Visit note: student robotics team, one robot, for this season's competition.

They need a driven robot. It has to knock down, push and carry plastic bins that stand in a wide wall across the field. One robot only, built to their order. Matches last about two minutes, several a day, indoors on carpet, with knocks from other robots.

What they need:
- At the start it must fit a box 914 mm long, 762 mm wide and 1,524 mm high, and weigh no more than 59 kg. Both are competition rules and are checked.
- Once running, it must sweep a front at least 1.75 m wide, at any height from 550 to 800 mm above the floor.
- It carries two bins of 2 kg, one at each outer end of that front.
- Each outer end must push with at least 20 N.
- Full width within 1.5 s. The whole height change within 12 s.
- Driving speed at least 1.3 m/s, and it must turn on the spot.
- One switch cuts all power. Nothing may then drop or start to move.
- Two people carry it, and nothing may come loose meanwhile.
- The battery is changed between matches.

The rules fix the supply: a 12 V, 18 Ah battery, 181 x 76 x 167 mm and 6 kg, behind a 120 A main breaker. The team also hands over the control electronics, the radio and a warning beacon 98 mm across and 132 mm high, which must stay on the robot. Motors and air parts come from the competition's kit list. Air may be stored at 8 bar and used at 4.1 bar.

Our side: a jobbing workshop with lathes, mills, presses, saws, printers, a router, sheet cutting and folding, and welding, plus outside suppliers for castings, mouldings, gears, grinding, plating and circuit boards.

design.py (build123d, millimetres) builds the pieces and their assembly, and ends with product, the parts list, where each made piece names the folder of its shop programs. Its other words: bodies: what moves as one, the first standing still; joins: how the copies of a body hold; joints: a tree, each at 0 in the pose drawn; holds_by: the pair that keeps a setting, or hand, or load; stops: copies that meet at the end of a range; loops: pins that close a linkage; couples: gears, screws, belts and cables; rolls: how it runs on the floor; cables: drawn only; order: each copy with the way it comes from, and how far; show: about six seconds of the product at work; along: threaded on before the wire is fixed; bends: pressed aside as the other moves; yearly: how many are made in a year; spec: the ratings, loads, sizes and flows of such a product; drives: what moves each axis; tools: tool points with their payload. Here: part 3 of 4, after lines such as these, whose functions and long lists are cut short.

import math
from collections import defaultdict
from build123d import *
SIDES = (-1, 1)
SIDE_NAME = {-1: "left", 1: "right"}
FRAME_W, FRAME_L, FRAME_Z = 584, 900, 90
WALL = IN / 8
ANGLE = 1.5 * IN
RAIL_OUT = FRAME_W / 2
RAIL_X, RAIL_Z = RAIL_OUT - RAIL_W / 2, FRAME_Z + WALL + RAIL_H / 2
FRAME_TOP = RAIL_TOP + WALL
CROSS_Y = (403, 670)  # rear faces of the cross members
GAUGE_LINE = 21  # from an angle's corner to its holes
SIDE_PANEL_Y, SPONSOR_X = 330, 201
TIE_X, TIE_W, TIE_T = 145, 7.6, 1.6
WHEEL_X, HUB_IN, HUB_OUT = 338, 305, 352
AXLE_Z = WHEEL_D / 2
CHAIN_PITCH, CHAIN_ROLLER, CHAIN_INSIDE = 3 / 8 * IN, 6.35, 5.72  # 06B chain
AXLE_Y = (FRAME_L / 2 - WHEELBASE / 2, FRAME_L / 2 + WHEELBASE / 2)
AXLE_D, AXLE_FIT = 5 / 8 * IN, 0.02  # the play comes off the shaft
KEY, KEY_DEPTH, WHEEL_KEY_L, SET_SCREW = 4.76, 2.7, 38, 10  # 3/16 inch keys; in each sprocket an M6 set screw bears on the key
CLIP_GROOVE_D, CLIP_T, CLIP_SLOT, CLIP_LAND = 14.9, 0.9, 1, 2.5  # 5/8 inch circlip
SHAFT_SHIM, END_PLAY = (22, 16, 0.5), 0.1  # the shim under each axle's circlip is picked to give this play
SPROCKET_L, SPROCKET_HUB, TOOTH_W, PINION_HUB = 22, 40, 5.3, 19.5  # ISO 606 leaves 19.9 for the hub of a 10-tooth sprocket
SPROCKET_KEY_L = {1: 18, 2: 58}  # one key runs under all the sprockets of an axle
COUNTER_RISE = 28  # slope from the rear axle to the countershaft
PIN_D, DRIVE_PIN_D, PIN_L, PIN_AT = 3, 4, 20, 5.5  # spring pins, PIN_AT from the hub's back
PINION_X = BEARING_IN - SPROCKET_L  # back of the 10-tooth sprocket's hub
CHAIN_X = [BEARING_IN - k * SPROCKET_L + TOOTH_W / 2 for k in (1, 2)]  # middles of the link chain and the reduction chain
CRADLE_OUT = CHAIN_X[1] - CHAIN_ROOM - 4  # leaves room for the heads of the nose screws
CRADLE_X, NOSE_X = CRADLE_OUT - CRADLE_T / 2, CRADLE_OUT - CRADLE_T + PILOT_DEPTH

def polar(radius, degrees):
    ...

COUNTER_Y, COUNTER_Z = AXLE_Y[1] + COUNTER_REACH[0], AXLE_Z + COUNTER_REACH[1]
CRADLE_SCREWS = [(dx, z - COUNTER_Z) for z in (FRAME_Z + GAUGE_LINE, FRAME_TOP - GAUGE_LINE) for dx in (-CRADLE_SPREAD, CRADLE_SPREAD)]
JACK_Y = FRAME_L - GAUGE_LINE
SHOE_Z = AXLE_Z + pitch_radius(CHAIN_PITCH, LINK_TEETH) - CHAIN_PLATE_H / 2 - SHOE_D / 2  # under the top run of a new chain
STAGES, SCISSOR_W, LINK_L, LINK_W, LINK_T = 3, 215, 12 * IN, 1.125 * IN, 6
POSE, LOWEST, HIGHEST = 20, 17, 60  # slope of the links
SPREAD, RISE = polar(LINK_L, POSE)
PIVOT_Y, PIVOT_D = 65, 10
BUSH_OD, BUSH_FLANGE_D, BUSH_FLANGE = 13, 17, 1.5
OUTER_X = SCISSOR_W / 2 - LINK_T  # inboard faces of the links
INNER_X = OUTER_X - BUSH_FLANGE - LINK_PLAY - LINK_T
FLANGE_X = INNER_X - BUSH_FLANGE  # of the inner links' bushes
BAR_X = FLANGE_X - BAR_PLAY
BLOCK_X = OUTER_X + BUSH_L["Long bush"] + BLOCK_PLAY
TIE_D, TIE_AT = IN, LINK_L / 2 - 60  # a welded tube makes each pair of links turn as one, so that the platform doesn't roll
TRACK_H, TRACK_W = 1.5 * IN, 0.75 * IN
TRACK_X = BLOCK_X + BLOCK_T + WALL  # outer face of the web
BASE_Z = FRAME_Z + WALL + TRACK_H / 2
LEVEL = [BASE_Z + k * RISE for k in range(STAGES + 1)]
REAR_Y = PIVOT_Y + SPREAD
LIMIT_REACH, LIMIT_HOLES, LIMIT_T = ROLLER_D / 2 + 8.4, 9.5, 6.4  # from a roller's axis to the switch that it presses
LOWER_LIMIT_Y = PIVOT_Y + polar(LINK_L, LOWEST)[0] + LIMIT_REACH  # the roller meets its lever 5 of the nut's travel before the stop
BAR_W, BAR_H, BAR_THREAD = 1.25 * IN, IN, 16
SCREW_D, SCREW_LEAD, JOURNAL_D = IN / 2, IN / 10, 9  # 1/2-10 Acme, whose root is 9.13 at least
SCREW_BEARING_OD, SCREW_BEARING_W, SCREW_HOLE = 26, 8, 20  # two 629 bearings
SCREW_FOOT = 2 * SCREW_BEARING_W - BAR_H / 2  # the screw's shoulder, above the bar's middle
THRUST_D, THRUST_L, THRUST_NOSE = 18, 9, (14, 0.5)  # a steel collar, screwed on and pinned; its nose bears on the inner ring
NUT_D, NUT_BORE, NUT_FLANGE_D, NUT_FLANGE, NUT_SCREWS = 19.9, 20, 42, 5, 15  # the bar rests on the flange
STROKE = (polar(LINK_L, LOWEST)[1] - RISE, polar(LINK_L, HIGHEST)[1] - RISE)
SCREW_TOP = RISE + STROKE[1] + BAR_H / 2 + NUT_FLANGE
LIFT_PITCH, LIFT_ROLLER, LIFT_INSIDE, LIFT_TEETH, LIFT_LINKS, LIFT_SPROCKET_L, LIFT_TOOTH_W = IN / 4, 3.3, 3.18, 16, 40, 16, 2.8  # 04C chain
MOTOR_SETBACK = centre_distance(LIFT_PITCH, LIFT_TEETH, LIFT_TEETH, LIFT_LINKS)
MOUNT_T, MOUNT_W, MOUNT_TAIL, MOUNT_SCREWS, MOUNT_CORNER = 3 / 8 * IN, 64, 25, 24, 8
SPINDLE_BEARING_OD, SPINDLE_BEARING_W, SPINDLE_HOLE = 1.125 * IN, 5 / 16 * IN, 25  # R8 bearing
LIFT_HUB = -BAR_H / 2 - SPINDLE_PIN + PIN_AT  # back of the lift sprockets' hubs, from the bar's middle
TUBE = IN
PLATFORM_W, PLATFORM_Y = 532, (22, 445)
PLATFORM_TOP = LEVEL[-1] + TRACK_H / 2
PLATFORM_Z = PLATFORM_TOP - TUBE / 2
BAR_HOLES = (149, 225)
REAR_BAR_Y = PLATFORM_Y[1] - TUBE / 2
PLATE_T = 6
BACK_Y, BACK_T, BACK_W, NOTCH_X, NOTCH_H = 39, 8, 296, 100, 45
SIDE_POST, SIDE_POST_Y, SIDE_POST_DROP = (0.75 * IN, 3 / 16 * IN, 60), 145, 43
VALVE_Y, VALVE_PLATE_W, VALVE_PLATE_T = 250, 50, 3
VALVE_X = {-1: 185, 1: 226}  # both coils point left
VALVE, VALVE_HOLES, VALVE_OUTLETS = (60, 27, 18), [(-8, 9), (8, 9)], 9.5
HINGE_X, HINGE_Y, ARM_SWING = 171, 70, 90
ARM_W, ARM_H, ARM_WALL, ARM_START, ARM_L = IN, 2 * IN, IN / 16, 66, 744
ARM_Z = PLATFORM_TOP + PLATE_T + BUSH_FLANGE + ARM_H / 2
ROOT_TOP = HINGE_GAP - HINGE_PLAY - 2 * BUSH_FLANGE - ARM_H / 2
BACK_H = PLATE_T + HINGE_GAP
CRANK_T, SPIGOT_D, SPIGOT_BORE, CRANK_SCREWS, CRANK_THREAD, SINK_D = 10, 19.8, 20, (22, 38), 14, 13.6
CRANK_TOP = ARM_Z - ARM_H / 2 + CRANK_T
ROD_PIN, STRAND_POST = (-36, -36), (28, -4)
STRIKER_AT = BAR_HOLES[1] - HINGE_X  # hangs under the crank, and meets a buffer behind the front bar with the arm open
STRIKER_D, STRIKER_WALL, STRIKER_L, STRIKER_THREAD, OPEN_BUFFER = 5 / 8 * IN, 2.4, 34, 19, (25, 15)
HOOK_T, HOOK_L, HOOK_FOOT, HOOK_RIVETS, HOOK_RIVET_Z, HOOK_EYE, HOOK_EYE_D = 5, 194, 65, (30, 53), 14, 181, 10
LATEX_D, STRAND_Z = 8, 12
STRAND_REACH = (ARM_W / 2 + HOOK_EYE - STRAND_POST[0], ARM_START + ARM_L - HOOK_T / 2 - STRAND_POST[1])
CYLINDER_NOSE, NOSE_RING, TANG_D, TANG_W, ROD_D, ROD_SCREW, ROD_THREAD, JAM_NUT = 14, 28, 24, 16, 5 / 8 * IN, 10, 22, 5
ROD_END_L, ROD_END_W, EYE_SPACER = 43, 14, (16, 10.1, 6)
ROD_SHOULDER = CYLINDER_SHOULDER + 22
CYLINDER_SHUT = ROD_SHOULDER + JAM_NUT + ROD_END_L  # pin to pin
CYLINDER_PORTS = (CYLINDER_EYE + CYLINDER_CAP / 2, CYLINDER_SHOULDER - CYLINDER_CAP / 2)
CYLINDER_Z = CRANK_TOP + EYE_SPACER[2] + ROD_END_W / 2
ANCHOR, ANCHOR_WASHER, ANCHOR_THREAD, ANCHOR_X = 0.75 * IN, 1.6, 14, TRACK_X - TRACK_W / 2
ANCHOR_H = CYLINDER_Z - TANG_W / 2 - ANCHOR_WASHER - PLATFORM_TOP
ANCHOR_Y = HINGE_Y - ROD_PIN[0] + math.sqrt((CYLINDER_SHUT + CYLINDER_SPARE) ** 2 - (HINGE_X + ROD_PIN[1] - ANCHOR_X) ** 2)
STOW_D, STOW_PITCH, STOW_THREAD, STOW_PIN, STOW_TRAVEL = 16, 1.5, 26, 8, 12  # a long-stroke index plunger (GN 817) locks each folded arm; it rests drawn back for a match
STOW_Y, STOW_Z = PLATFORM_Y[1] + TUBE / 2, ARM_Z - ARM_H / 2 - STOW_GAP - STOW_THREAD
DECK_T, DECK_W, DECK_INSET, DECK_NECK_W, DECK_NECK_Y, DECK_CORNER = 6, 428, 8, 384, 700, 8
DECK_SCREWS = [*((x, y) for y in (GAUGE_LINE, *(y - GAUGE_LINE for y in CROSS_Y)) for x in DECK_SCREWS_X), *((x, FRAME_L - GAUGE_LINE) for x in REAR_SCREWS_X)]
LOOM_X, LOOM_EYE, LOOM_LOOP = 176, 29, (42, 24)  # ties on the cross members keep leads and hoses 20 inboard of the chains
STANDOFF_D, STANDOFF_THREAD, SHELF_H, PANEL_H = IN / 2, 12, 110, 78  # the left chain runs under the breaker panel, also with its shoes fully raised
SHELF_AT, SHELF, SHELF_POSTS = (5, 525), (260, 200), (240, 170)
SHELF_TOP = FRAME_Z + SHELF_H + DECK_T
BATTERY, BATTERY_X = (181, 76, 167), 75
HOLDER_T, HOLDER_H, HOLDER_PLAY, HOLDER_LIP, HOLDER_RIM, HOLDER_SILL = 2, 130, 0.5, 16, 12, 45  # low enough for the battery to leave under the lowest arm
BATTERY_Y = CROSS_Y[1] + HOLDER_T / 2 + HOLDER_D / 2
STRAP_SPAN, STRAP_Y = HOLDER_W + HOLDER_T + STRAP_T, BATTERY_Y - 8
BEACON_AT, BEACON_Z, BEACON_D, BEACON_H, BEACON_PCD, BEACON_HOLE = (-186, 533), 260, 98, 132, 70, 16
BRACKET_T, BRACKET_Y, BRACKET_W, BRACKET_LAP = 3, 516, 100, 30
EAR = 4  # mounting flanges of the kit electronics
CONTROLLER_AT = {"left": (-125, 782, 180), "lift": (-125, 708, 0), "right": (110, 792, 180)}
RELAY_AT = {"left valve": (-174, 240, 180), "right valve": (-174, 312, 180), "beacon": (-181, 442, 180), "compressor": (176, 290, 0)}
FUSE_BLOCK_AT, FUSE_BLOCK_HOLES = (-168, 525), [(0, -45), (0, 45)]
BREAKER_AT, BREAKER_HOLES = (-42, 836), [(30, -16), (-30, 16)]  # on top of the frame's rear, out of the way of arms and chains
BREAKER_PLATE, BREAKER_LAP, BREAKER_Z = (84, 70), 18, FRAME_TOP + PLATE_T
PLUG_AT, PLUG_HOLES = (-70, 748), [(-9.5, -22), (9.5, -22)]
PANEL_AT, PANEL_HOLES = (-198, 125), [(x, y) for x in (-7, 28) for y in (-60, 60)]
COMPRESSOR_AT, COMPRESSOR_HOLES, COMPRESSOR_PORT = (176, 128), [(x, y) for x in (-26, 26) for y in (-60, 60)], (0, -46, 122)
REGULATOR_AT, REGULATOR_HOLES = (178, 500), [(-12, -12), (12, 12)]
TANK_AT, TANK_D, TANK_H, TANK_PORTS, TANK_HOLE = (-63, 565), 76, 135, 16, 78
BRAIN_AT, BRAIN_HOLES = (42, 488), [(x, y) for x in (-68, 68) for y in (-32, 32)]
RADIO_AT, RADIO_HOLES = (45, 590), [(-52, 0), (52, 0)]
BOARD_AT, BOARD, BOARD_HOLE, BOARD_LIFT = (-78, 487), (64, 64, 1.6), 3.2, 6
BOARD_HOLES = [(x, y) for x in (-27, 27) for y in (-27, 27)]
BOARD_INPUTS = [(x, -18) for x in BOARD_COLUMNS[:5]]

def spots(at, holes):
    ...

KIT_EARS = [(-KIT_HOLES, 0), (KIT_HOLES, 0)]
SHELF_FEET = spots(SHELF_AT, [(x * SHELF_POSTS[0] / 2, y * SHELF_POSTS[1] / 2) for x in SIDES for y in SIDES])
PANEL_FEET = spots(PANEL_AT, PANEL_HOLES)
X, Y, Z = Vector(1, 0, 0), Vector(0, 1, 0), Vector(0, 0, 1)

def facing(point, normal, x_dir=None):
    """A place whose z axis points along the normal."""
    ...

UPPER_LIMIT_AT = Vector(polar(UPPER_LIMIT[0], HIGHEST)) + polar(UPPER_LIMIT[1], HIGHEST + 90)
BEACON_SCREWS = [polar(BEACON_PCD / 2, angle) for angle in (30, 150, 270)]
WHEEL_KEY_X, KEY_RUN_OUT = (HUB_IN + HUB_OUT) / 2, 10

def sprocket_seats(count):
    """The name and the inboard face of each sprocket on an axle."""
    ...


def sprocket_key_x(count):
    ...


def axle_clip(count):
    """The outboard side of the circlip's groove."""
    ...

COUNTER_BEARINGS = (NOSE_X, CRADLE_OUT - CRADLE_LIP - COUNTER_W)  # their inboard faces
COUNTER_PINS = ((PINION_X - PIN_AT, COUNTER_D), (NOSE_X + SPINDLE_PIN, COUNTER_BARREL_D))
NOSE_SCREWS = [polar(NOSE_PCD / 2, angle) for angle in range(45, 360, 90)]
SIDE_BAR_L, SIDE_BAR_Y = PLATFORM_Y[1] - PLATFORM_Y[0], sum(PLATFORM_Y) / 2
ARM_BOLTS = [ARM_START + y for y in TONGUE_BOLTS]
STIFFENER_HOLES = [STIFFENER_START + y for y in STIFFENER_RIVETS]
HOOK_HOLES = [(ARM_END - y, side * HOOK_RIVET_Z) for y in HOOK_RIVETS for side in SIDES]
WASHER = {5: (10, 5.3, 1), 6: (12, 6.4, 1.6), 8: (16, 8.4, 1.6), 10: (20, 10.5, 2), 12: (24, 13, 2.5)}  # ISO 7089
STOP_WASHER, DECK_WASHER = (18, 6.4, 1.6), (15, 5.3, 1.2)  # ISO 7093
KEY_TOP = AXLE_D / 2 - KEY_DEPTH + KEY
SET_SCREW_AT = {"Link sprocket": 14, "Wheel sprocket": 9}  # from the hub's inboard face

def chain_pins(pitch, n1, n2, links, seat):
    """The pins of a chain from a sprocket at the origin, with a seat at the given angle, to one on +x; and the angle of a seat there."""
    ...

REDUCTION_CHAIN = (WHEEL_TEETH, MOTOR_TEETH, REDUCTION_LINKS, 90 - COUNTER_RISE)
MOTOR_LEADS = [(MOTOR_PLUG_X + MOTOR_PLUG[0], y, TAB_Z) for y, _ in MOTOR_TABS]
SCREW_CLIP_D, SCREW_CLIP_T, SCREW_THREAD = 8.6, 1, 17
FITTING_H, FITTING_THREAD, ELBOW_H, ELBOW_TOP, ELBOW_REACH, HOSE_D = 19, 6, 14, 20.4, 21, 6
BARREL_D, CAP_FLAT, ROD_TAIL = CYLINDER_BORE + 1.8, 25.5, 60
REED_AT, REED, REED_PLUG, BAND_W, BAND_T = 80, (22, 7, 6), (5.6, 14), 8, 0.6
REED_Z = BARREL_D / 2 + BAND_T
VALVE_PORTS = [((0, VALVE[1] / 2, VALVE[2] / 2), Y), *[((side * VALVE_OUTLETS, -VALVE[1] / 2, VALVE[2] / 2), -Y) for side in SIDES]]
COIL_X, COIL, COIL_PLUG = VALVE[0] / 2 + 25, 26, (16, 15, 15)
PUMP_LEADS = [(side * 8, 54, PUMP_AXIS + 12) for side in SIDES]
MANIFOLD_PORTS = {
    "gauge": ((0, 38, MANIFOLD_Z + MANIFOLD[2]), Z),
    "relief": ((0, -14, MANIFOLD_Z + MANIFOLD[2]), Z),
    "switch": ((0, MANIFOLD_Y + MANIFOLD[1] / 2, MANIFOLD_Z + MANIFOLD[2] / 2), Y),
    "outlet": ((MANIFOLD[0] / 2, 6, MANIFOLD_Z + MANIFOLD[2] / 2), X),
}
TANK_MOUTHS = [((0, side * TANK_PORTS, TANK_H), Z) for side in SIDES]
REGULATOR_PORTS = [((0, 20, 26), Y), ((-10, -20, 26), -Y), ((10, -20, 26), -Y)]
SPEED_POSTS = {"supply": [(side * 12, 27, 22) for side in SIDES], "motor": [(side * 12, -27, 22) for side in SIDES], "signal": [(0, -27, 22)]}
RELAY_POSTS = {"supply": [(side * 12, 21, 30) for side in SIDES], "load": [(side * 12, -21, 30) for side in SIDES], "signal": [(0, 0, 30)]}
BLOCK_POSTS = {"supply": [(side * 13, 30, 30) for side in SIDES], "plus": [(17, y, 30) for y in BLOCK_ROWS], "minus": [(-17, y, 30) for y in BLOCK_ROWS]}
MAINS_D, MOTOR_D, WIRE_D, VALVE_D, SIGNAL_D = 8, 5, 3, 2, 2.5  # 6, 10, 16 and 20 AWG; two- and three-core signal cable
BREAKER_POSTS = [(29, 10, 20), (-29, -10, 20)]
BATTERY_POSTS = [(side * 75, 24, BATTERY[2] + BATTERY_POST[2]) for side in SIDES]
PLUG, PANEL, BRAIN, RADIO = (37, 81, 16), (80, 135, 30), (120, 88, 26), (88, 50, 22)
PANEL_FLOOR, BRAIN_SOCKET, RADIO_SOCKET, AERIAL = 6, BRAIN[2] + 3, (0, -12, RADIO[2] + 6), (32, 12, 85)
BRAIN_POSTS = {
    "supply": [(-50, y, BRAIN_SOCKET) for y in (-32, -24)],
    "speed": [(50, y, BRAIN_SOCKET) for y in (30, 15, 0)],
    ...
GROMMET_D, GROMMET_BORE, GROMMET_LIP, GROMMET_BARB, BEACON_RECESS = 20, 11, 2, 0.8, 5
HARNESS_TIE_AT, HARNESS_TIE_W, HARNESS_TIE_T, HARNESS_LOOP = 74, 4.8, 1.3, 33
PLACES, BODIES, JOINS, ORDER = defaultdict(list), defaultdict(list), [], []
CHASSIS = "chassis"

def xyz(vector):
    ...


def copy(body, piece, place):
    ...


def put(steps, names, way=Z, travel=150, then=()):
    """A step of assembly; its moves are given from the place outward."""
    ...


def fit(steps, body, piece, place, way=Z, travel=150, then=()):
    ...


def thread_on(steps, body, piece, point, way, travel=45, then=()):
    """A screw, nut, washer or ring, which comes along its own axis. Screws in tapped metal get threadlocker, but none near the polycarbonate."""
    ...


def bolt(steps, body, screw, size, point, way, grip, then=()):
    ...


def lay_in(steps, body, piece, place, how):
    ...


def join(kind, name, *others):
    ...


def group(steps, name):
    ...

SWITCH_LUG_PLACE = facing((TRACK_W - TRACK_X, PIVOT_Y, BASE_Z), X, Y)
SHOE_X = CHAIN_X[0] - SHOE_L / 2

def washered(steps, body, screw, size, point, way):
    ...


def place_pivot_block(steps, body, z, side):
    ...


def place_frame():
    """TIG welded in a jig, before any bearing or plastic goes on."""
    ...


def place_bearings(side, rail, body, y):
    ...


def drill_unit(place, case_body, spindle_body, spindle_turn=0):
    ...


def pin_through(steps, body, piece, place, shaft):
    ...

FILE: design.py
def place_drive_unit(side):
    """Drill, countershaft, cradle and pinion are put together on the bench. A jack screw, finger tight, draws them up until the chain is snug; four screws then clamp them."""
    name, out = SIDE_NAME[side], side * X
    counter, bench = f"{name} countershaft", group(ORDER, f"{name} drive unit")
    seat = Vector(0, *polar(1, COUNTER_RISE + chain_pins(CHAIN_PITCH, *REDUCTION_CHAIN)[1]))

    def on_counter(x, x_dir=seat):
        return facing((side * x, COUNTER_Y, COUNTER_Z), out, x_dir)

    def bearing(steps, x, travel):
        rings = [copy(CHASSIS, "Counter bearing outer ring", on_counter(x)), copy(counter, "Counter bearing inner ring", on_counter(x))]
        put(steps, rings, -out, travel)
        return rings[0]

    shaft = fit(bench, counter, "Countershaft", on_counter(RAIL_X))
    first = bearing(bench, COUNTER_BEARINGS[0], 20)
    case = on_counter(NOSE_X, -Y)
    unit = drill_unit(case, CHASSIS, counter, math.degrees(math.atan2(case.y_axis.direction.dot(seat), -seat.Y)))
    put(bench, unit, -out, 40)
    pin_through(bench, counter, "Drive pin", on_counter(COUNTER_PINS[1][0]), shaft)
    block = group(bench, f"{name} cradle")
    cradle = fit(block, CHASSIS, "Motor cradle" if side > 0 else "Left motor cradle", facing((side * CRADLE_X, COUNTER_Y, COUNTER_Z), X, Y))
    join("press", cradle, first, bearing(block, COUNTER_BEARINGS[1], 60))
    put(bench, [f"@{name} cradle"], out, 100)
    for y, z in spots((COUNTER_Y, COUNTER_Z), NOSE_SCREWS):
        thread_on(bench, CHASSIS, "Cap screw M4x50", (side * CRADLE_OUT, y, z), out, 70)
    pinion = fit(bench, counter, "Motor sprocket", on_counter(PINION_X - SPROCKET_L), out, 40)
    pin_through(bench, counter, "Drive pin", on_counter(COUNTER_PINS[0][0]), shaft)
    put(ORDER, [f"@{name} drive unit"], -out, 25, [-Y * 37, -Z * 200])
    for dx, z in CRADLE_SCREWS:
        washered(ORDER, CHASSIS, "Button screw M6x20", 6, (side * CRADLE_X + dx, FRAME_L, COUNTER_Z + z), Y)
    thread_on(ORDER, CHASSIS, "Button screw M6x25", (side * CRADLE_X, JACK_Y, FRAME_TOP), Z)
    return unit, pinion, case


def place_wheel_drive(side, rail):
    name, out = SIDE_NAME[side], side * X
    sprockets, tyres = [], []

    def on_axle(x, y):
        return facing((side * x, y, AXLE_Z), out, Z)

    def key(body, length, x, y, way, travel):
        fit(ORDER, body, f"Key {length}", Pos(side * x, y, AXLE_Z + AXLE_D / 2 - KEY_DEPTH), way, travel)

    for end, y, count in zip(("front", "rear"), AXLE_Y, (1, 2)):
        body = f"{name} {end} wheel"
        place_bearings(side, rail, body, y)
        sprockets += [fit(ORDER, body, kind, on_axle(x, y), -Z, 200) for kind, x in sprocket_seats(count)]
        fit(ORDER, body, f"{end.capitalize()} axle", on_axle(RAIL_X, y), out, 150)
        key(body, SPROCKET_KEY_L[count], sprocket_key_x(count), y, -out, SPROCKET_KEY_L[count] + KEY_RUN_OUT)
        for kind, x in sprocket_seats(count):
            thread_on(ORDER, body, "Set screw M6x10", (side * (x + SET_SCREW_AT[kind]), y, AXLE_Z + KEY_TOP + SET_SCREW), Z)
        fit(ORDER, body, "Shaft shim", on_axle(axle_clip(count) + END_PLAY, y), -out, 10, [Z * 200])
        lay_in(ORDER, body, "Shaft circlip", on_axle(axle_clip(count) - CLIP_T, y), "opened")

    unit, pinion, case = place_drive_unit(side)
    for y in CROSS_Y:
        fit(ORDER, CHASSIS, "Chain shoe", facing((side * SHOE_X, y - GAUGE_LINE, SHOE_Z), out))
        washered(ORDER, CHASSIS, "Button screw M8x25", 8, (side * (SHOE_X - PLATE_T), y - GAUGE_LINE, SHOE_Z), -out)
    link_chain = lay_in(ORDER, CHASSIS, "Link chain", facing((side * CHAIN_X[0], AXLE_Y[0], AXLE_Z), X, Y), "wound")
    reduction = lay_in(ORDER, CHASSIS, "Reduction chain", facing((side * CHAIN_X[1], AXLE_Y[1], AXLE_Z), X, (0, *polar(1, COUNTER_RISE))), "wound")
    join("press", fit(ORDER, CHASSIS, "Motor plug", case, -Y, 40, [-Z * 150]), unit[1])

    for end, y in zip(("front", "rear"), AXLE_Y):
        body = f"{name} {end} wheel"
        key(body, WHEEL_KEY_L, WHEEL_KEY_X, y, Z, 10)
        wheel = [copy(body, piece, on_axle(WHEEL_X, y)) for piece in ("Wheel centre", "Tyre", "Wheel insert")]
        put(ORDER, wheel, out, 90)
        thread_on(ORDER, body, "Washer M12", (side * HUB_OUT, y, AXLE_Z), out)
        thread_on(ORDER, body, "Lock nut M12", (side * (HUB_OUT + WASHER[12][2]), y, AXLE_Z), out)
        tyres.append([body, wheel[1]])
    return {
        "wheels": tyres, "by": [unit[0], unit[2]], "leads": [(case * Pos(lead)).position for lead in MOTOR_LEADS],
        "couples": [
            {"follows": f"{name} front wheel", "drive": f"{name} rear wheel", "between": sprockets[:2], "belt": link_chain},
            {"follows": f"{name} countershaft", "drive": f"{name} rear wheel", "between": [pinion, sprockets[2]], "belt": reduction},
        ],
    }


def place_rollers(steps, body, z):
    return [fit(steps, body, "Roller", facing((side * BLOCK_X, REAR_Y, z), side * X), -side * X, 40) for side in SIDES]


# Each stands on the inboard face of a sheet of one WALL
LIMIT_PLACES = (facing((TRACK_X - WALL, LOWER_LIMIT_Y, BASE_Z), -X, -Z), SWITCH_LUG_PLACE * Pos(*tuple(UPPER_LIMIT_AT)[:2], WALL) * Rot(0, 0, HIGHEST + 180))


def place_limit_switch(place):
    way = place.z_axis.direction
    parts = [copy(CHASSIS, piece, place) for piece in ("Limit switch", "Limit switch lever")]
    put(ORDER, parts, way, 40)
    fit(ORDER, CHASSIS, "Nut plate", place * facing((0, 0, -WALL), -Z, Y), -way, 20)
    for side in SIDES:
        thread_on(ORDER, CHASSIS, "Cap screw M2x12", (place * Pos(side * LIMIT_HOLES / 2, 0, LIMIT_T)).position, way)
    join("press", *parts)
    return parts[1]


def place_breaker():
    breaker = fit(ORDER, CHASSIS, "Main breaker", Pos(*BREAKER_AT, BREAKER_Z))
    for x, y in spots(BREAKER_AT, BREAKER_HOLES):
        thread_on(ORDER, CHASSIS, "Cap screw M4x10", (x, y, BREAKER_Z + EAR), Z, 60)
    for x, y in spots(BREAKER_AT, [post[:2] for post in BREAKER_POSTS]):
        join("press", fit(ORDER, CHASSIS, "Stud boot", Pos(x, y, BREAKER_Z + EAR), Z, 40), breaker)  # on its brass stud


def place_beacon():
    place = Pos(*BEACON_AT, BEACON_Z)
    join("snap", fit(ORDER, CHASSIS, "Grommet", place, -Z, 20), "Beacon bracket-1")
    put(ORDER, [copy(CHASSIS, piece, place) for piece in ("Beacon base", "Beacon lamp", "Beacon lens")])
    for x, y in spots(BEACON_AT, BEACON_SCREWS):
        thread_on(ORDER, CHASSIS, "Cap screw M4x16", (x, y, BEACON_Z - BRACKET_T), -Z)


def at_port(place, port):
    return place * facing(*port)


def screw_in(steps, body, piece, place):
    return fit(steps, body, piece, place, place.z_axis.direction, 12)


def standing(at, z):
    """The place of a unit at (x, y), or at (x, y, turn)."""
    return Location((*at[:2], z), at[2] if at[2:] else 0)


def bolt_down(steps, piece, at, holes, z):
    fit(steps, CHASSIS, piece, standing(at, z))
    for x, y in spots(at, holes):
        bolt(steps, CHASSIS, "Cap screw M4x16", 4, (x, y, z + EAR), Z, EAR + DECK_T)


DECK_UNDER = FRAME_Z - DECK_T
MANIFOLD_AT = Pos(*COMPRESSOR_AT, FRAME_Z) * Pos(COMPRESSOR_PORT)
OUTLET_ELBOW = MANIFOLD_AT * facing(*MANIFOLD_PORTS["outlet"], (0, *polar(1, -30)))


def place_deck():
    bench = group(ORDER, "deck")
    fit(bench, CHASSIS, "Deck", Pos(0, 0, FRAME_Z))
    for piece, places in (("Speed controller", CONTROLLER_AT), ("Relay", RELAY_AT)):
        for at in places.values():
            bolt_down(bench, piece, at, KIT_EARS, FRAME_Z)
    bolt_down(bench, "Fuse block", FUSE_BLOCK_AT, FUSE_BLOCK_HOLES, FRAME_Z)
    fit(bench, CHASSIS, "Battery plug", Pos(*PLUG_AT, FRAME_Z))
    for x, y in spots(PLUG_AT, PLUG_HOLES):
        bolt(bench, CHASSIS, "Cap screw M3x30", 3, (x, y, FRAME_Z + PLUG[2]), Z, PLUG[2] + DECK_T)

    fit(bench, CHASSIS, "Compressor", Pos(*COMPRESSOR_AT, FRAME_Z))
    for x, y in spots(COMPRESSOR_AT, COMPRESSOR_HOLES):
        bolt(bench, CHASSIS, "Cap screw M5x20", 5, (x, y, FRAME_Z + EAR), Z, EAR + DECK_T)
    screw_in(bench, CHASSIS, "Manifold", MANIFOLD_AT)
    gauge = MANIFOLD_AT * Pos(MANIFOLD_PORTS["gauge"][0]) * Rot(0, 0, 60)
    gauge_parts = [copy(CHASSIS, piece, gauge) for piece in ("Gauge case", "Gauge dial")]
    put(bench, gauge_parts, Z, 12)
    join("press", *gauge_parts)
    for piece, port in (("Relief valve", "relief"), ("Pressure switch", "switch")):
        screw_in(bench, CHASSIS, piece, at_port(MANIFOLD_AT, MANIFOLD_PORTS[port]))
    screw_in(bench, CHASSIS, "Push-in elbow", OUTLET_ELBOW)
    for piece, at, holes, ports in (("Air tank", TANK_AT, [(0, 0)], TANK_MOUTHS), ("Regulator", REGULATOR_AT, REGULATOR_HOLES, REGULATOR_PORTS)):
        fit(bench, CHASSIS, piece, Pos(*at, FRAME_Z))
        for x, y in spots(at, holes):
            thread_on(bench, CHASSIS, "Cap screw M5x16", (x, y, DECK_UNDER), -Z)
        for port in ports:
            screw_in(bench, CHASSIS, "Push-in fitting", at_port(Pos(*at, FRAME_Z), port))
    for piece, feet in (("Shelf standoff", SHELF_FEET), ("Panel standoff", PANEL_FEET)):
        for x, y in feet:
            fit(bench, CHASSIS, piece, Pos(x, y, FRAME_Z))
            thread_on(bench, CHASSIS, "Cap screw M5x16", (x, y, DECK_UNDER), -Z)

    top = group(bench, "shelf")
    fit(top, CHASSIS, "Shelf", Pos(*SHELF_AT, SHELF_TOP))
    bolt_down(top, "Robot controller", BRAIN_AT, BRAIN_HOLES, SHELF_TOP)
    bolt_down(top, "Radio", RADIO_AT, RADIO_HOLES, SHELF_TOP)
    for x, y in spots(BOARD_AT, BOARD_HOLES):
        thread_on(top, CHASSIS, "Board spacer", (x, y, SHELF_TOP), Z)
    fit(top, CHASSIS, "Switch board", Pos(*BOARD_AT, SHELF_TOP + BOARD_LIFT))
    for x, y in spots(BOARD_AT, BOARD_HOLES):
        bolt(top, CHASSIS, "Cap screw M3x20", 3, (x, y, SHELF_TOP + BOARD_LIFT + BOARD[2]), Z, BOARD[2] + BOARD_LIFT + DECK_T)
    put(bench, ["@shelf"])
    for x, y in SHELF_FEET:
        thread_on(bench, CHASSIS, "Cap screw M5x16", (x, y, SHELF_TOP), Z)

    put(ORDER, ["@deck"], -Z, 260)
    for x, y in DECK_SCREWS:
        thread_on(ORDER, CHASSIS, "Deck washer", (x, y, DECK_UNDER), -Z)
        clear = [Z * 21, Y * math.copysign(60, y - FRAME_L / 2)] if not ANGLE < y < FRAME_L - ANGLE else []  # in between the end angles
        bolt(ORDER, CHASSIS, "Button screw M5x20", 5, (x, y, DECK_UNDER - DECK_WASHER[2]), -Z, DECK_WASHER[2] + DECK_T + WALL, clear)
    for x, y in ((-LOOM_X, CROSS_Y[0]), (LOOM_X, CROSS_Y[0]), (-LOOM_X, CROSS_Y[1])):
        fit(ORDER, CHASSIS, "Loom tie", facing((x, y, FRAME_Z + LOOM_EYE), Y, -X), Z, 100)
        bolt(ORDER, CHASSIS, "Cap screw M4x12", 4, (x, y - WALL, FRAME_Z + LOOM_EYE), -Y, WALL + HARNESS_TIE_T)
    fit(ORDER, CHASSIS, "Breaker panel", Pos(*PANEL_AT, FRAME_Z + PANEL_H))
    for x, y in PANEL_FEET:
        thread_on(ORDER, CHASSIS, "Cap screw M5x16", (x, y, FRAME_Z + PANEL_H + PANEL_FLOOR), Z, 60)


MID_Y = (PIVOT_Y + REAR_Y) / 2
MIDDLE = [(low + high) / 2 for low, high in zip(LEVEL, LEVEL[1:])]


def link_way(kind):
    """Along a link, towards its rear end."""
    return Vector(0, *polar(1, POSE if kind == "outer" else -POSE))


# On the right-hand links: 1 is behind the middle and outboard, for the platform; -1 is before it and inboard, for the lift motor.
HARNESS_TIES = {"outer links 1": (1, -1), "inner links 1": (-1,), "inner links 2": (1,), "outer links 2": (1,), "inner links 3": (1,)}


# The end of a link, front -1 or rear 1, that meets a pivot block or a roller
END_BUSHES = {("outer links 1", -1): "Long bush", ("inner links 1", 1): "Spacer bush", ("inner links 3", -1): "Spacer bush", ("outer links 3", 1): "Long bush"}


def place_links(steps, kind, stage, way=Z):
    body, x, along = f"{kind} links {stage}", OUTER_X if kind == "outer" else INNER_X, link_way(kind)
    bench, centre = group(steps, body), Vector(0, MID_Y, MIDDLE[stage - 1])
    tube = fit(bench, body, f"{kind.capitalize()} tie rod", facing(centre + along * TIE_AT - X * x, X))
    links = [fit(bench, body, "Scissor link", facing(centre + side * X * x, side * X, along), side * X, 40) for side in SIDES]
    join("weld", tube, *links)
    for side, link in zip(SIDES, links):
        for end in (-1, 0, 1):
            join("press", thread_on(bench, body, END_BUSHES.get((body, end), "Bush"), centre + side * X * x + along * end * LINK_L / 2, -side * X, 25), link)
    for end in HARNESS_TIES.get(body, ()):
        place = facing(centre + X * (x + LINK_T / 2) + along * end * HARNESS_TIE_AT, along, end * X)
        join("tie", lay_in(bench, body, "Harness tie", place, "tied"), links[1])
    put(steps, [f"@{body}"], way, 420)
    return links


def shoulder_bolt(steps, body, length, x, y, z, side, nut=True, packed=False):
    """A pivot that comes from outboard, with its shoulder ending at x; packed, a washer takes up the shoulder's spare length."""
    thread_on(steps, body, f"Shoulder screw 10x{length}", (side * x, y, z), side * X, 32 if length == 16 else length + 32)
    if packed:
        thread_on(steps, body, "Washer M10", (side * (x + WASHER[10][2]), y, z), -side * X, 20)
    if nut:
        thread_on(steps, body, "Washer M8", (side * x, y, z), -side * X, 20)
        thread_on(steps, body, "Lock nut M8", (side * (x - WASHER[8][2]), y, z), -side * X, 20)


LIFT_FRAME = Pos(0, PIVOT_Y, LEVEL[1])

LIFT_MOTOR = LIFT_FRAME * facing((0, MOTOR_SETBACK, -BAR_H / 2), -Z, X)


def place_lift_drive():
    bench, low, high = group(ORDER, "lift drive"), "screw bar", "nut bar"

    def at(z, y=0, x=0):
        return (x, PIVOT_Y + y, LEVEL[1] + z)

    bar = fit(bench, low, "Screw bar", LIFT_FRAME)
    for k in (1, 0):
        place = Pos(at(k * SCREW_BEARING_W - BAR_H / 2))
        rings = [copy(low, "Screw bearing outer ring", place), copy("lead screw", "Screw bearing inner ring", place)]
        put(bench, rings, -Z, 30)
        join("press", rings[0], bar)
    spindle, under_bar = group(bench, "screw"), RISE - BAR_H / 2
    screw = [copy("lead screw", "Lead screw", LIFT_FRAME), copy(high, "Lead nut", Pos(at(under_bar)))]
    collar = copy("lead screw", "Thrust collar", LIFT_FRAME)
    put(spindle, [screw[0], collar])
    sleeve_copy = fit(spindle, "lead screw", "Stop sleeve", Pos(at(SCREW_FOOT + THRUST_L)), Z, 320)
    join("rests", sleeve_copy, collar)
    put(spindle, [screw[1]], Z, 240)
    fit(spindle, high, "Nut bar", Pos(at(RISE)), Z, 240)
    for side in SIDES:
        washered(spindle, high, "Cap screw M5x20", 5, at(under_bar - NUT_FLANGE, x=side * NUT_SCREWS), -Z)
    fit(spindle, high, "Nut collar", Pos(at(RISE + BAR_H / 2)), Z, 240)
    put(bench, ["@screw"], Z, 100)
    join("snap", lay_in(bench, "lead screw", "Journal circlip", Pos(at(-BAR_H / 2 - SCREW_CLIP_T)), "opened"), screw[0])
    stop = thread_on(bench, "lead screw", "Stop washer", at(SCREW_TOP), Z)
    thread_on(bench, "lead screw", "Button screw M6x16", at(SCREW_TOP + STOP_WASHER[2]), Z)
    plate = fit(bench, low, "Motor plate", Pos(at(-BAR_H / 2)), -Z, 50)
    for side in SIDES:
        washered(bench, low, "Cap screw M6x25", 6, at(-BAR_H / 2 - MOUNT_T, x=side * MOUNT_SCREWS), -Z)
    place = Pos(at(-BAR_H / 2 - SPINDLE_BEARING_W, MOTOR_SETBACK))
    rings = [copy(low, "Spindle bearing outer ring", place), copy("lift spindle", "Spindle bearing inner ring", place)]
    put(bench, rings, Z, 30)
    join("press", rings[0], plate)
    unit = drill_unit(LIFT_MOTOR, low, "lift spindle")
    put(bench, unit, Z, 60)
    join("press", rings[1], unit[2])
    for x, y in NOSE_SCREWS:
        thread_on(bench, low, "Cap screw M4x20", at(-BAR_H / 2 - MOUNT_T, MOTOR_SETBACK + y, x), -Z)
    sprockets = []
    for body, piece, pin, y, shaft in (("lift spindle", "Spindle sprocket", "Drive pin", MOTOR_SETBACK, unit[2]), ("lead screw", "Screw sprocket", "Spring pin", 0, screw[0])):
        sprockets.append(fit(bench, body, piece, Pos(at(LIFT_HUB - LIFT_SPROCKET_L, y)), -Z, 30))
        pin_through(bench, body, pin, Pos(at(LIFT_HUB - PIN_AT, y)), shaft)
    belt = lay_in(bench, low, "Lift chain", Pos(at(LIFT_HUB - LIFT_SPROCKET_L + LIFT_TOOTH_W / 2)) * Rot(0, 0, 90), "wound")
    join("press", fit(bench, low, "Motor plug", LIFT_MOTOR, X, 20), unit[1])
    put(ORDER, ["@lift drive"], Z, 300)
    return {
        "by": [unit[0], unit[2]],
        "stops": [{"joint": "lift", "at": end, "between": [screw[1], other]} for end, other in zip(STROKE, (sleeve_copy, stop))],
        "couples": [
            {"follows": "lead screw", "drive": "lift", "ratio": -360 / SCREW_LEAD, "between": screw, "unit": True},
            {"follows": "lift spindle", "drive": "lead screw", "between": sprockets, "belt": belt},
        ],
    }


def place_lower_stages():
    lower = place_limit_switch(LIMIT_PLACES[0])
    rollers = place_rollers(ORDER, "inner links 1", BASE_Z)
    place_links(ORDER, "inner", 1)
    for side in SIDES:
        shoulder_bolt(ORDER, "inner links 1", 30, FLANGE_X - WASHER[10][2], REAR_Y, BASE_Z, side, packed=True)
    lowest = place_links(ORDER, "outer", 1)
    for side in SIDES:
        thread_on(ORDER, CHASSIS, "Shoulder screw 10x12", (side * BLOCK_X, PIVOT_Y, BASE_Z), -side * X)
        shoulder_bolt(ORDER, "inner links 1", 16, FLANGE_X, MID_Y, MIDDLE[0], side)
    upper = place_limit_switch(LIMIT_PLACES[1])
    place_links(ORDER, "inner", 2)
    for side in SIDES:
        shoulder_bolt(ORDER, "inner links 2", 16, FLANGE_X, REAR_Y, LEVEL[1], side)
    drive = place_lift_drive()
    place_links(ORDER, "outer", 2)
    for side in SIDES:
        shoulder_bolt(ORDER, "screw bar", 16, BAR_X, PIVOT_Y, LEVEL[1], side, nut=False)
        shoulder_bolt(ORDER, "inner links 2", 16, FLANGE_X, MID_Y, MIDDLE[1], side)
    return {**drive, "bends": [[lower, rollers[1]], [upper, lowest[0]]]}


VALVE_TOP = PLATFORM_TOP - TUBE - VALVE_PLATE_T
VALVE_PLACE = {side: Pos(side * VALVE_X[side], VALVE_Y, VALVE_TOP - VALVE[2]) * Rot(0, 0, 180) for side in SIDES}


def place_platform(steps):
    bench, body = group(steps, "platform"), "platform"
    front = fit(bench, body, "Platform end bar", Pos(0, PLATFORM_Y[0] + TUBE / 2, PLATFORM_Z))
    rear = fit(bench, body, "Platform end bar", Pos(0, REAR_BAR_Y, PLATFORM_Z) * Rot(0, 0, 180))
    for side in SIDES:
        flip = Rot(0, 90 - 90 * side, 0)
        channel = fit(bench, body, "Top track", Pos(side * TRACK_X, PIVOT_Y, LEVEL[-1]) * Rot(0, 90 + 90 * side, 0))
        bar = fit(bench, body, "Platform side bar", Pos(side * (PLATFORM_W - TUBE) / 2, SIDE_BAR_Y, PLATFORM_Z) * flip * Rot(0, 0, 90))
        join("weld", channel, front, rear)
        join("weld", bar, front, rear)
        join("weld", fit(bench, body, "Hinge plate", Pos(side * HINGE_X, HINGE_Y, PLATFORM_TOP + PLATE_T / 2) * flip * Pos(0, 0, -PLATE_T / 2)), front, channel)
        join("weld", fit(bench, body, "Anchor block", Pos(side * ANCHOR_X, ANCHOR_Y, PLATFORM_TOP)), channel)
        join("weld", fit(bench, body, "Buffer lug", facing((side * TRACK_X, REAR_BAR_Y, ARM_Z), side * X, side * Y)), rear)
        join("weld", fit(bench, body, "Stow block", Pos(side * HINGE_X, STOW_Y, STOW_Z), Y), rear)
        join("weld", fit(bench, body, "Valve plate", Pos(side * TRACK_X, VALVE_Y - VALVE_HOLES[0][1], VALVE_TOP) * Rot(0, 0, 90 - 90 * side), -Z), channel, bar)
    back = fit(bench, body, "Back plate", facing((0, BACK_Y + BACK_T, PLATFORM_TOP), -Y, X))
    join("weld", back, front)
    join("weld", fit(bench, body, "Top plate", Pos(0, HINGE_Y, PLATFORM_TOP + BACK_H)), back)

    for side in SIDES:
        place_pivot_block(bench, body, LEVEL[-1], side)
    place_rollers(bench, "outer links 3", LEVEL[-1])
    buffers = {}
    for side in SIDES:
        folded = thread_on(bench, body, "Rubber buffer", (side * (TRACK_X + PLATE_T), REAR_BAR_Y, ARM_Z), side * X)
        thread_on(bench, body, "Lock nut M6", (side * TRACK_X, REAR_BAR_Y, ARM_Z), -side * X, 20)
        buffers[side] = (folded, thread_on(bench, body, "Open buffer", (side * BAR_HOLES[1], PLATFORM_Y[0] + TUBE, PLATFORM_Z), Y))
        thread_on(bench, body, "Button screw M6x30", (side * BAR_HOLES[1], PLATFORM_Y[0], PLATFORM_Z), -Y)
        thread_on(bench, body, "Washer M8", (side * ANCHOR_X, ANCHOR_Y, PLATFORM_TOP + ANCHOR_H), Z)
        valve = VALVE_PLACE[side]
        put(bench, [copy(body, piece, valve) for piece in ("Valve body", "Valve coil", "Valve plug")], -Z, 40)
        for hole in VALVE_HOLES:
            bolt(bench, body, "Cap screw M3x30", 3, (valve * Pos(*hole, VALVE[2] + VALVE_PLATE_T)).position, Z, VALVE[2] + VALVE_PLATE_T)
        for port in VALVE_PORTS:
            screw_in(bench, body, "Push-in fitting", at_port(valve, port))
    post = Vector(-PLATFORM_W / 2, SIDE_POST_Y, PLATFORM_Z)
    fit(bench, body, "Side post", facing(post, -X, -Y), -X)
    bolt(bench, body, "Button screw M6x40", 6, post - X * SIDE_POST[1], -X, SIDE_POST[1] + TUBE)

    put(steps, ["@platform"], Z, 160)
    for side in SIDES:
        thread_on(steps, body, "Shoulder screw 10x20", (side * BLOCK_X, PIVOT_Y, LEVEL[-1]), -side * X)
        shoulder_bolt(steps, "outer links 3", 20, OUTER_X - BUSH_FLANGE, REAR_Y, LEVEL[-1], side)
    return buffers


def on_arm(side, x, y, z=ARM_Z):
    return Vector(side * (HINGE_X + x), HINGE_Y + y, z)


def cylinder_place(side):
    anchor = Vector(side * ANCHOR_X, ANCHOR_Y, CYLINDER_Z)
    return facing(anchor, side * Z, on_arm(side, *ROD_PIN, CYLINDER_Z) - anchor)  # the ports face inboard


def elbow_places(side):
    """Both point to the rear, the front one a little downward."""
    return [cylinder_place(side) * facing((x, -CAP_FLAT, 0), -Y, (-run, 0, -side * drop)) for x, (run, drop) in zip(CYLINDER_PORTS, (polar(1, 0), polar(1, 6)))]


def reed_place(side):
    return cylinder_place(side) * Pos(REED_AT, 0, 0) * Rot(90 - 45 * side, 0, 0)


ROD_OUT = (on_arm(1, *ROD_PIN, CYLINDER_Z) - cylinder_place(1).position).length - CYLINDER_SHUT  # with the arm folded


def place_arm(steps, side):
    name, out = SIDE_NAME[side], side * X
    arm, barrel, rod = f"{name} arm", f"{name} barrel", f"{name} rod"
    bench, hinge, under = group(steps, arm), Pos(on_arm(side, 0, 0)), ARM_Z - ARM_H / 2
    root = fit(bench, arm, "Arm root", hinge)
    plate = fit(bench, arm, f"{name.capitalize()} crank", Pos(on_arm(side, 0, 0, under)), -Z, 40)
    for y in CRANK_SCREWS:
        thread_on(bench, arm, "Countersunk screw M6x20", on_arm(side, 0, y, under), -Z)
    for way, reach in ((Z, ROOT_TOP), (-Z, ARM_H / 2)):
        join("press", thread_on(bench, arm, "Bush", hinge.position + way * reach, way), root)
    join("press", plate, thread_on(bench, arm, "Strand post", on_arm(side, *STRAND_POST, CRANK_TOP), Z))
    tube = fit(bench, arm, f"{name.capitalize()} arm tube", hinge, Y, 80)
    for y in ARM_BOLTS:
        bolt(bench, arm, "Button screw M6x35", 6, on_arm(side, ARM_W / 2, y), out, ARM_W)
    fit(bench, arm, "Stiffener", hinge * Pos(0, 0, ARM_H / 2))
    for y in STIFFENER_HOLES:
        thread_on(bench, arm, "Blind rivet 4.8x10", on_arm(side, 0, y, ARM_Z + ARM_H / 2 + WALL), Z)
    hook = fit(bench, arm, "Hook", hinge * Rot(0, 90 - 90 * side, 0), out, 40)
    for y, z in HOOK_HOLES:
        thread_on(bench, arm, "Blind rivet 4.8x12", on_arm(side, ARM_W / 2 + HOOK_T, y, ARM_Z + z), out)

    ram, case = group(bench, f"{name} cylinder"), cylinder_place(side)
    piston, along = case * Pos(ROD_OUT, 0, 0), case.x_axis.direction
    unit = [copy(barrel, "Cylinder barrel", case), copy(rod, "Cylinder rod", piston)]
    put(ram, unit)
    join("clamp", lay_in(ram, barrel, "Reed switch band", case * facing((REED_AT - BAND_W / 2, 0, 0), X), "opened"), unit[0])
    put(ram, [copy(barrel, piece, reed_place(side)) for piece in ("Reed switch", "Reed plug")])
    for elbow in elbow_places(side):
        screw_in(ram, barrel, "Throttle elbow", elbow)
    fit(ram, rod, "Jam nut", piston * facing((ROD_SHOULDER, 0, 0), X, Y), along, 40)
    eye = piston * Pos(CYLINDER_SHUT, 0, 0)
    put(ram, [copy(rod, "Rod end", eye), copy(arm, "Rod end ball", eye)], along, 40)
    thread_on(bench, arm, "Rod end shim", on_arm(side, *ROD_PIN, CRANK_TOP), Z)
    put(bench, [f"@{name} cylinder"], Z, 80)
    thread_on(bench, arm, "Button screw M10x30", eye.position + Z * ROD_END_W / 2, Z)

    put(steps, [f"@{arm}"], out, 260)
    pin_end = PLATFORM_TOP - WASHER[10][2]  # the shoulder bears in both plates, and the nut tightens on its end
    thread_on(steps, "platform", "Washer M10", on_arm(side, 0, 0, PLATFORM_TOP + BACK_H + PLATE_T), Z)
    thread_on(steps, "platform", "Shoulder screw 10x70", on_arm(side, 0, 0, pin_end), Z, 100)
    for piece, z in (("Washer M10", PLATFORM_TOP), ("Washer M8", pin_end), ("Lock nut M8", pin_end - WASHER[8][2])):
        thread_on(steps, "platform", piece, on_arm(side, 0, 0, z), -Z)
    thread_on(steps, "platform", "Shoulder screw 10x16", (side * ANCHOR_X, ANCHOR_Y, CYLINDER_Z - TANG_W / 2), Z)
    striker = thread_on(steps, arm, "Striker", on_arm(side, 0, STRIKER_AT, under), -Z, 60)
    thread_on(steps, arm, "Button screw M10x60", on_arm(side, 0, STRIKER_AT, under - STRIKER_L), -Z, 80)
    stow = facing((side * HINGE_X, STOW_Y, STOW_Z), -Z)
    plunger = [copy("platform", "Stow plunger", stow), copy(f"{name} stow pin", "Stow pin", stow * Pos(0, 0, STOW_TRAVEL))]
    put(steps, plunger, -Z, 40)
    for z in (-STRAND_Z, STRAND_Z):
        lay_in(steps, arm, "Latex strand", facing(on_arm(side, *STRAND_POST, ARM_Z + z), Z, (side * STRAND_REACH[0], STRAND_REACH[1], 0)), "tied")
    return {"by": unit, "stopped by": (tube, striker), "plunger": plunger, "hook": hook}


def place_top():
    """The third stage, the platform and the arms are put together on the bench, and lowered over the lead screw."""
    bench = group(ORDER, "top")
    place_links(bench, "inner", 3)
    place_links(bench, "outer", 3, (Y + Z).normalized())
    for side in SIDES:
        shoulder_bolt(bench, "inner links 3", 16, FLANGE_X, MID_Y, MIDDLE[2], side)
    buffers = place_platform(bench)
    arms = {side: place_arm(bench, side) for side in SIDES}
    put(ORDER, ["@top"], Z, 260)
    for side in SIDES:
        shoulder_bolt(ORDER, "nut bar", 16, BAR_X, PIVOT_Y, LEVEL[2], side, nut=False)
        shoulder_bolt(ORDER, "inner links 3", 16, FLANGE_X, REAR_Y, LEVEL[2], side)
    return buffers, arms


def place_battery_and_panels(rails, front_low, front_top, rear_low, rear_top):
    battery = fit(ORDER, CHASSIS, "Battery", Pos(BATTERY_X, BATTERY_Y, FRAME_Z), Z, HOLDER_H + 5, [-X * BATTERY_X, Z * 260])
    lay_in(ORDER, CHASSIS, "Battery strap", Pos(BATTERY_X, STRAP_Y, FRAME_Z), "threaded")
    for x, y, _ in BATTERY_POSTS:
        join("press", fit(ORDER, CHASSIS, "Battery boot", Pos(BATTERY_X + x, BATTERY_Y + y, FRAME_Z + BATTERY[2]), Z, 20, [Y * 80]), battery)
    for y, way, angles in ((0, -Y, (front_low, front_top)), (FRAME_L, Y, (rear_low, rear_top))):
        join("glue", fit(ORDER, CHASSIS, "Number panel", facing((0, y, RAIL_Z), way, X), way), *angles)
    for side, rail in zip(SIDES, rails):
        join("glue", fit(ORDER, CHASSIS, "Side panel", facing((side * RAIL_OUT, SIDE_PANEL_Y, RAIL_Z), side * X, Y), side * X, 15), rail)
        join("glue", fit(ORDER, CHASSIS, "Sponsor panel", facing((side * SPONSOR_X, 0, FRAME_Z + ANGLE / 2), -Y, X), -Y), front_low)
        join("tie", lay_in(ORDER, CHASSIS, "Cable tie", Pos(side * TIE_X, 0, FRAME_TOP) * Rot(0, 180, 0), "tied"), front_top)


FRAME = place_frame()
WHEEL_DRIVES = {side: place_wheel_drive(side, rail) for side, rail in zip(SIDES, FRAME[0])}
place_beacon()
place_breaker()
place_deck()
LIFT = place_lower_stages()
BUFFERS, ARMS = place_top()
place_battery_and_panels(*FRAME)


# ---------------------------------------------------------------- leads and hoses

# Ring and spade terminals, and the ties that hold the harness to the platform, are left out
CABLES = []
RED, DARK, SIGNAL, GREEN = "#b3201b rubber", "black rubber", "#d9c9cf rubber", "#7fb23a rubber"
CABLE_BEND = 3.5  # radius over diameter
GANGWAY = CROSS_Y[0] + 5  # between the scissor and the shelf


def cable(d, finish, *way):
    """Follows the corners given, each rounded. A name changes the body; a pair is a point and a direction."""
    body, corners, through = CHASSIS, [], []
    for item in way:
        if isinstance(item, str):
            body = item
        else:
            point, heading = item if len(tuple(item)) == 2 else (item, None)
            corners.append((body, Vector(point), heading))
    for k, (body, point, heading) in enumerate(corners):
        into = (point - corners[k - 1][1]).normalized() if k else None
        out = (corners[k + 1][1] - point).normalized() if k + 1 < len(corners) else None
        if heading or not (into and out):
            through.append([body, xyz(point), xyz(heading or into or out)])
        else:
            cut = CABLE_BEND * d * math.tan(math.radians(into.get_angle(out)) / 2)
            through += [[body, xyz(point - into * cut), xyz(into)], [body, xyz(point + out * cut), xyz(out)]]
    CABLES.append({"d": d, "finish": finish, "through": through})


def posts_of(at, posts, z=FRAME_Z):
    return [(standing(at, z) * Pos(post)).position for post in posts]


def over(point, z):
    return Vector(point.X, point.Y, z)


def arch(d, finish, start, z, end, *via):
    """From one upright post to another, at the height z."""
    cable(d, finish, start, over(start, z), *[(x, y, z) for x, y in via], over(end, z), end)


def loom(member, x, z, before=25, after=12):
    """Two points, front and rear, between which a lead runs straight through a tie on a cross member."""
    return [(x, CROSS_Y[member] - before, z), (x, CROSS_Y[member] + after, z)]


def mouth(place, port):
    """Where a hose leaves a straight fitting, and a point straight ahead of it."""
    return [(at_port(place, port) * Pos(0, 0, FITTING_H + ahead)).position for ahead in (0, 4.5 * HOSE_D)]


def beside_link(kind, stage, x, along, across):
    """A point that moves with a link: along it from its middle towards the rear, and across it upward."""
    way = link_way(kind)
    return Vector(x, MID_Y, MIDDLE[stage - 1]) + way * along + X.cross(way) * across


def round_pivot(first, second, x, radius, along, turn):
    """A loose bight round a pivot, from one link to the next; turn is 1 if it bends upward at the rear."""
    points = []
    for (kind, stage), sense in ((first, 1), (second, -1)):
        way = link_way(kind) * turn * sense
        points += [f"{kind} links {stage}", (beside_link(kind, stage, x, along - turn * BIGHT_LEG, -sense * radius), way)]
    return points


BIGHT, BIGHT_LEG, HAIRPIN_Y, HAIRPIN_AT, TOP_TURN = 30, 12, 86, -108, 8


def up_the_scissor(x, layer=0):
    """Forward along the right base track, in a zigzag up the outside of the links, and back beside the top track; hoses lie one layer beside the leads."""
    low, high = BASE_Z + BIGHT - layer, LEVEL[-1] - BIGHT + layer
    inside, outside, beside, top = BIGHT - layer, BIGHT + layer, x + TRACK_W, LEVEL[-1] + TOP_TURN + layer
    return [
        (x, REAR_Y - 30, low), (Vector(x, HAIRPIN_Y, low), -Y),
        "outer links 1", (beside_link("outer", 1, x, HAIRPIN_AT, outside + BIGHT), Y), (beside_link("outer", 1, x, 10, outside), link_way("outer")),
        *round_pivot(("outer", 1), ("inner", 2), x, inside, LINK_L / 2, 1),
        *round_pivot(("inner", 2), ("outer", 2), x, outside, 0, -1),
        *round_pivot(("outer", 2), ("inner", 3), x, inside, LINK_L / 2, 1),
        (beside_link("inner", 3, x, 30, -TOP_TURN - layer), -link_way("inner")), (beside_link("inner", 3, beside, HAIRPIN_AT - 12, -2 * TOP_TURN - layer), -Y),
        "platform", (Vector(beside, HAIRPIN_Y + 4, top), Y), (beside, 112 + layer / 2, top), (beside, 152 + layer / 2, high),
    ], beside, high


def run_power():
    battery = [post + Y * 6 - Z * 5 for post in posts_of((BATTERY_X, BATTERY_Y), BATTERY_POSTS)]
    plug_in, plug_out = [posts_of(PLUG_AT, [(x, side * PLUG[1] / 2, PLUG[2] / 2) for x in (-8, 8)]) for side in (1, -1)]
    breaker, block = posts_of(BREAKER_AT, BREAKER_POSTS, BREAKER_Z), {key: posts_of(FUSE_BLOCK_AT, posts) for key, posts in BLOCK_POSTS.items()}
    for finish, post, socket, reach in zip((RED, DARK), battery, plug_in, (52, 34)):
        cable(MAINS_D, finish, post, post + Y * reach, over(socket - Y * 6, 226), socket + Y * 42, socket)
    lead_out = [socket - Y * 30 for socket in plug_out]
    cable(MAINS_D, RED, plug_out[0], lead_out[0], over(lead_out[0], 275), over(breaker[0], 275), breaker[0])
    cable(MAINS_D, RED, breaker[1], over(breaker[1], 275), (-150, 655, 205), over(block["supply"][1], 205), block["supply"][1])
    cable(MAINS_D, DARK, plug_out[1], lead_out[1], over(lead_out[1], 165), (-150, 655, 165), over(block["supply"][0], 165), block["supply"][0])

    panel_y, panel_z = PANEL_AT[1] + PANEL[1] / 2, FRAME_Z + PANEL_H
    for pole, (finish, row) in enumerate(((RED, "plus"), (DARK, "minus"))):
        taps = dict(zip(("feed", "beacon", "compressor", "controller", "right valve", "left valve"), [Vector(-195 + 6 * k, panel_y, panel_z + 22 - 10 * pole) for k in range(6)]))
        supply = {name: posts_of(at, RELAY_POSTS["supply"])[pole] for name, at in RELAY_AT.items()}
        tap, feed, z = taps["feed"], block[row][0], 150 - 6 * pole
        cable(MOTOR_D, finish, tap, tap + Y * 110, *loom(0, -193, z), over(feed, z), feed)
        for k, name in enumerate(("right", "left", "lift")):
            start, post, x, z = block[row][k + 1], posts_of(CONTROLLER_AT[name], SPEED_POSTS["supply"])[pole], -160 - 7 * pole, 149 - 6 * k
            beside = (start.X + (1 - 2 * pole) * (18 - 5.5 * k), FUSE_BLOCK_AT[1] + 50, 150)
            way = loom(1, x, z, after=post.Y - CROSS_Y[1] + (0 if name == "lift" else -16))
            drop = [over(post, z)] if math.dist(way[1], tuple(over(post, z))) > 6 * MOTOR_D else []  # the nearest lead slopes down to its post
            cable(MOTOR_D, finish, start, over(start, 150), beside, *way, *drop, post)
        for name in ("left valve", "right valve"):
            cable(WIRE_D, finish, taps[name], supply[name] - Y * 14 + Z * (taps[name].Z - supply[name].Z), over(supply[name], 140), supply[name])
        tap, z = taps["beacon"], 151 - 4 * pole
        cable(WIRE_D, finish, tap, tap + Y * 110, loom(0, -187, z)[0], (-187, CROSS_Y[0] + 3, z), over(supply["beacon"], z), supply["beacon"])
        tap = taps["compressor"]
        cable(WIRE_D, finish, tap, tap + Y * 110, *loom(0, -182, z, after=26), *loom(0, 174 + 5 * pole, z, after=26)[::-1], over(supply["compressor"], z), supply["compressor"])
        post, tap = posts_of(BRAIN_AT, BRAIN_POSTS["supply"], SHELF_TOP)[pole], taps["controller"]
        cable(WIRE_D, finish, tap, (tap.X, GANGWAY - 40 + 8 * pole, tap.Z), (-130 + 8 * pole, GANGWAY - 8 * pole, post.Z + 15 + 4 * pole), over(post, post.Z + 15 + 4 * pole), post)


def run_loads():
    for pole, finish in enumerate((RED, DARK)):
        for side in SIDES:
            post, plug = posts_of(CONTROLLER_AT[SIDE_NAME[side]], SPEED_POSTS["motor"])[pole], WHEEL_DRIVES[side]["leads"][pole]
            cable(MOTOR_D, finish, post, over(post, plug.Z), plug - Y * 34, plug)
        post, plug = posts_of(CONTROLLER_AT["lift"], SPEED_POSTS["motor"])[pole], (LIFT_MOTOR * Pos(MOTOR_LEADS[pole])).position
        x, low, lane, z = 72 + 6 * pole, FRAME_Z + 5, 6 * pole - 16, 142
        cable(
            MOTOR_D, finish, post, over(post, 156), (post.X + 10, 634 + 6 * pole, 156), (lane, 622 + 6 * pole, 156), (lane, 500, z), (lane, CROSS_Y[0] - 20, z),
            (lane + 20, CROSS_Y[0] - 55, low), (x, 250, low), (Vector(x, HAIRPIN_Y + 6, low), -Y),
            "outer links 1", (beside_link("outer", 1, x, HAIRPIN_AT - 8, 16), Y), *round_pivot(("outer", 1), ("inner", 1), x, 22, 0, 1),
            (beside_link("inner", 1, x, 2 - LINK_L / 2, -24), -link_way("inner")),
            "screw bar", (Vector(x, PIVOT_Y - 24, LEVEL[1]), Z), (Vector(x, PIVOT_Y, LEVEL[1] + 24), Y), (x, plug.Y, LEVEL[1] + 24), (x, plug.Y, plug.Z), plug,
        )
        post, lead = posts_of(RELAY_AT["compressor"], RELAY_POSTS["load"])[pole], posts_of(COMPRESSOR_AT, PUMP_LEADS)[pole]
        cable(WIRE_D, finish, post, over(post, lead.Z), lead + Y * 20, lead)
        post = posts_of(RELAY_AT["beacon"], RELAY_POSTS["load"])[pole]
        arch(WIRE_D, finish, post, 180 + 4 * pole, Vector(*BEACON_AT, BEACON_Z + BEACON_RECESS) + X * (3 - 6 * pole))


BEHIND = PLATFORM_Y[1] + 4  # leads and hoses cross to the left side behind the platform


def across_platform(x, z, lane):
    return [(x, BEHIND + lane, z), (-TRACK_X - 4 - lane, BEHIND + lane, z)]


def run_platform():
    """Every lead ends in a plug and every hose in a push-in fitting, so the platform comes off and leaves the harness on the links."""
    for k, side in enumerate(SIDES):
        relay = {key: posts_of(RELAY_AT[f"{SIDE_NAME[side]} valve"], posts) for key, posts in RELAY_POSTS.items()}
        plug = (VALVE_PLACE[side] * Pos(COIL_X, COIL / 2 + COIL_PLUG[1], VALVE[2] / 2)).position
        for core, (finish, post) in enumerate(((RED, relay["load"][0]), (RED, relay["load"][1]), (DARK, relay["supply"][1] + Y * 2.4))):
            lane = 3 * k + core
            start, y, end = 115 + 2.3 * lane, 180 - 3 * side * core, plug + X * (3 * core - 3)
            climb, x, z = up_the_scissor(start)
            last = [*across_platform(x, z, 2.5 * lane), (-TRACK_X - 4 - 2.5 * lane, y, z)] if side < 0 else [(x, y, z)]
            turn = 11 + 2.2 * lane
            cable(VALVE_D, finish, post, over(post, 133), *loom(0, -157 - 2.2 * lane, 133, after=turn), *loom(0, start, 136, after=turn)[::-1], *climb, *last, (end.X, y, end.Z), end)

        x, header = 129.3 + 2.8 * k, posts_of(BOARD_AT, [(*BOARD_INPUTS[3 + k], BOARD_LIFT + BOARD[2])], SHELF_TOP)[0]
        climb, x, z = up_the_scissor(x)
        reed = [(reed_place(side) * Pos(-REED[0] / 2 - REED_PLUG[1] - ahead, 0, REED_Z + REED[2] / 2)).position for ahead in (0, 12)]
        drop = Vector(side * 100, ANCHOR_Y + 7, z - 4)
        last = [(x, BEHIND + 11, z), (drop.X, BEHIND + 11, z)] if side < 0 else [(x, drop.Y, drop.Z)]
        cable(
            SIGNAL_D, SIGNAL, header, over(header, 238 + 3 * k), (header.X, GANGWAY, 238 + 3 * k), (x - TRACK_W, GANGWAY - 3 * k, 200), *climb, *last,
            drop, over(drop, reed[0].Z), f"{SIDE_NAME[side]} barrel", *reed[::-1],
        )

        x = 120 + 7 * k
        climb, x, z = up_the_scissor(x, HOSE_D)
        source, inlet = mouth(Pos(*REGULATOR_AT, FRAME_Z), REGULATOR_PORTS[1 + k]), mouth(VALVE_PLACE[side], VALVE_PORTS[0])
        last = [*across_platform(x, z, 3), (-TRACK_X - 7, inlet[1].Y, z)] if side < 0 else [(x, inlet[1].Y, z)]
        cable(HOSE_D, GREEN, source[0], source[0] - Y * 12, *loom(0, source[0].X, 134, 18, 18)[::-1], *climb, *last, *inlet[::-1])
        for elbow, port, y in zip(elbow_places(side), VALVE_PORTS[1:][::-side], (ANCHOR_Y + 18, ANCHOR_Y - 4)):
            start, outlet = (elbow * Pos(ELBOW_REACH, 0, ELBOW_H)).position, mouth(VALVE_PLACE[side], port)
            top, under = start + elbow.x_axis.direction * (y - start.Y) / elbow.x_axis.direction.Y, LEVEL[-1] - BIGHT - 11  # down behind the scissor, and out under the track
            cable(HOSE_D, GREEN, f"{SIDE_NAME[side]} barrel", start, top, "platform", over(top, under), (outlet[0].X, y, under), *outlet[::-1])
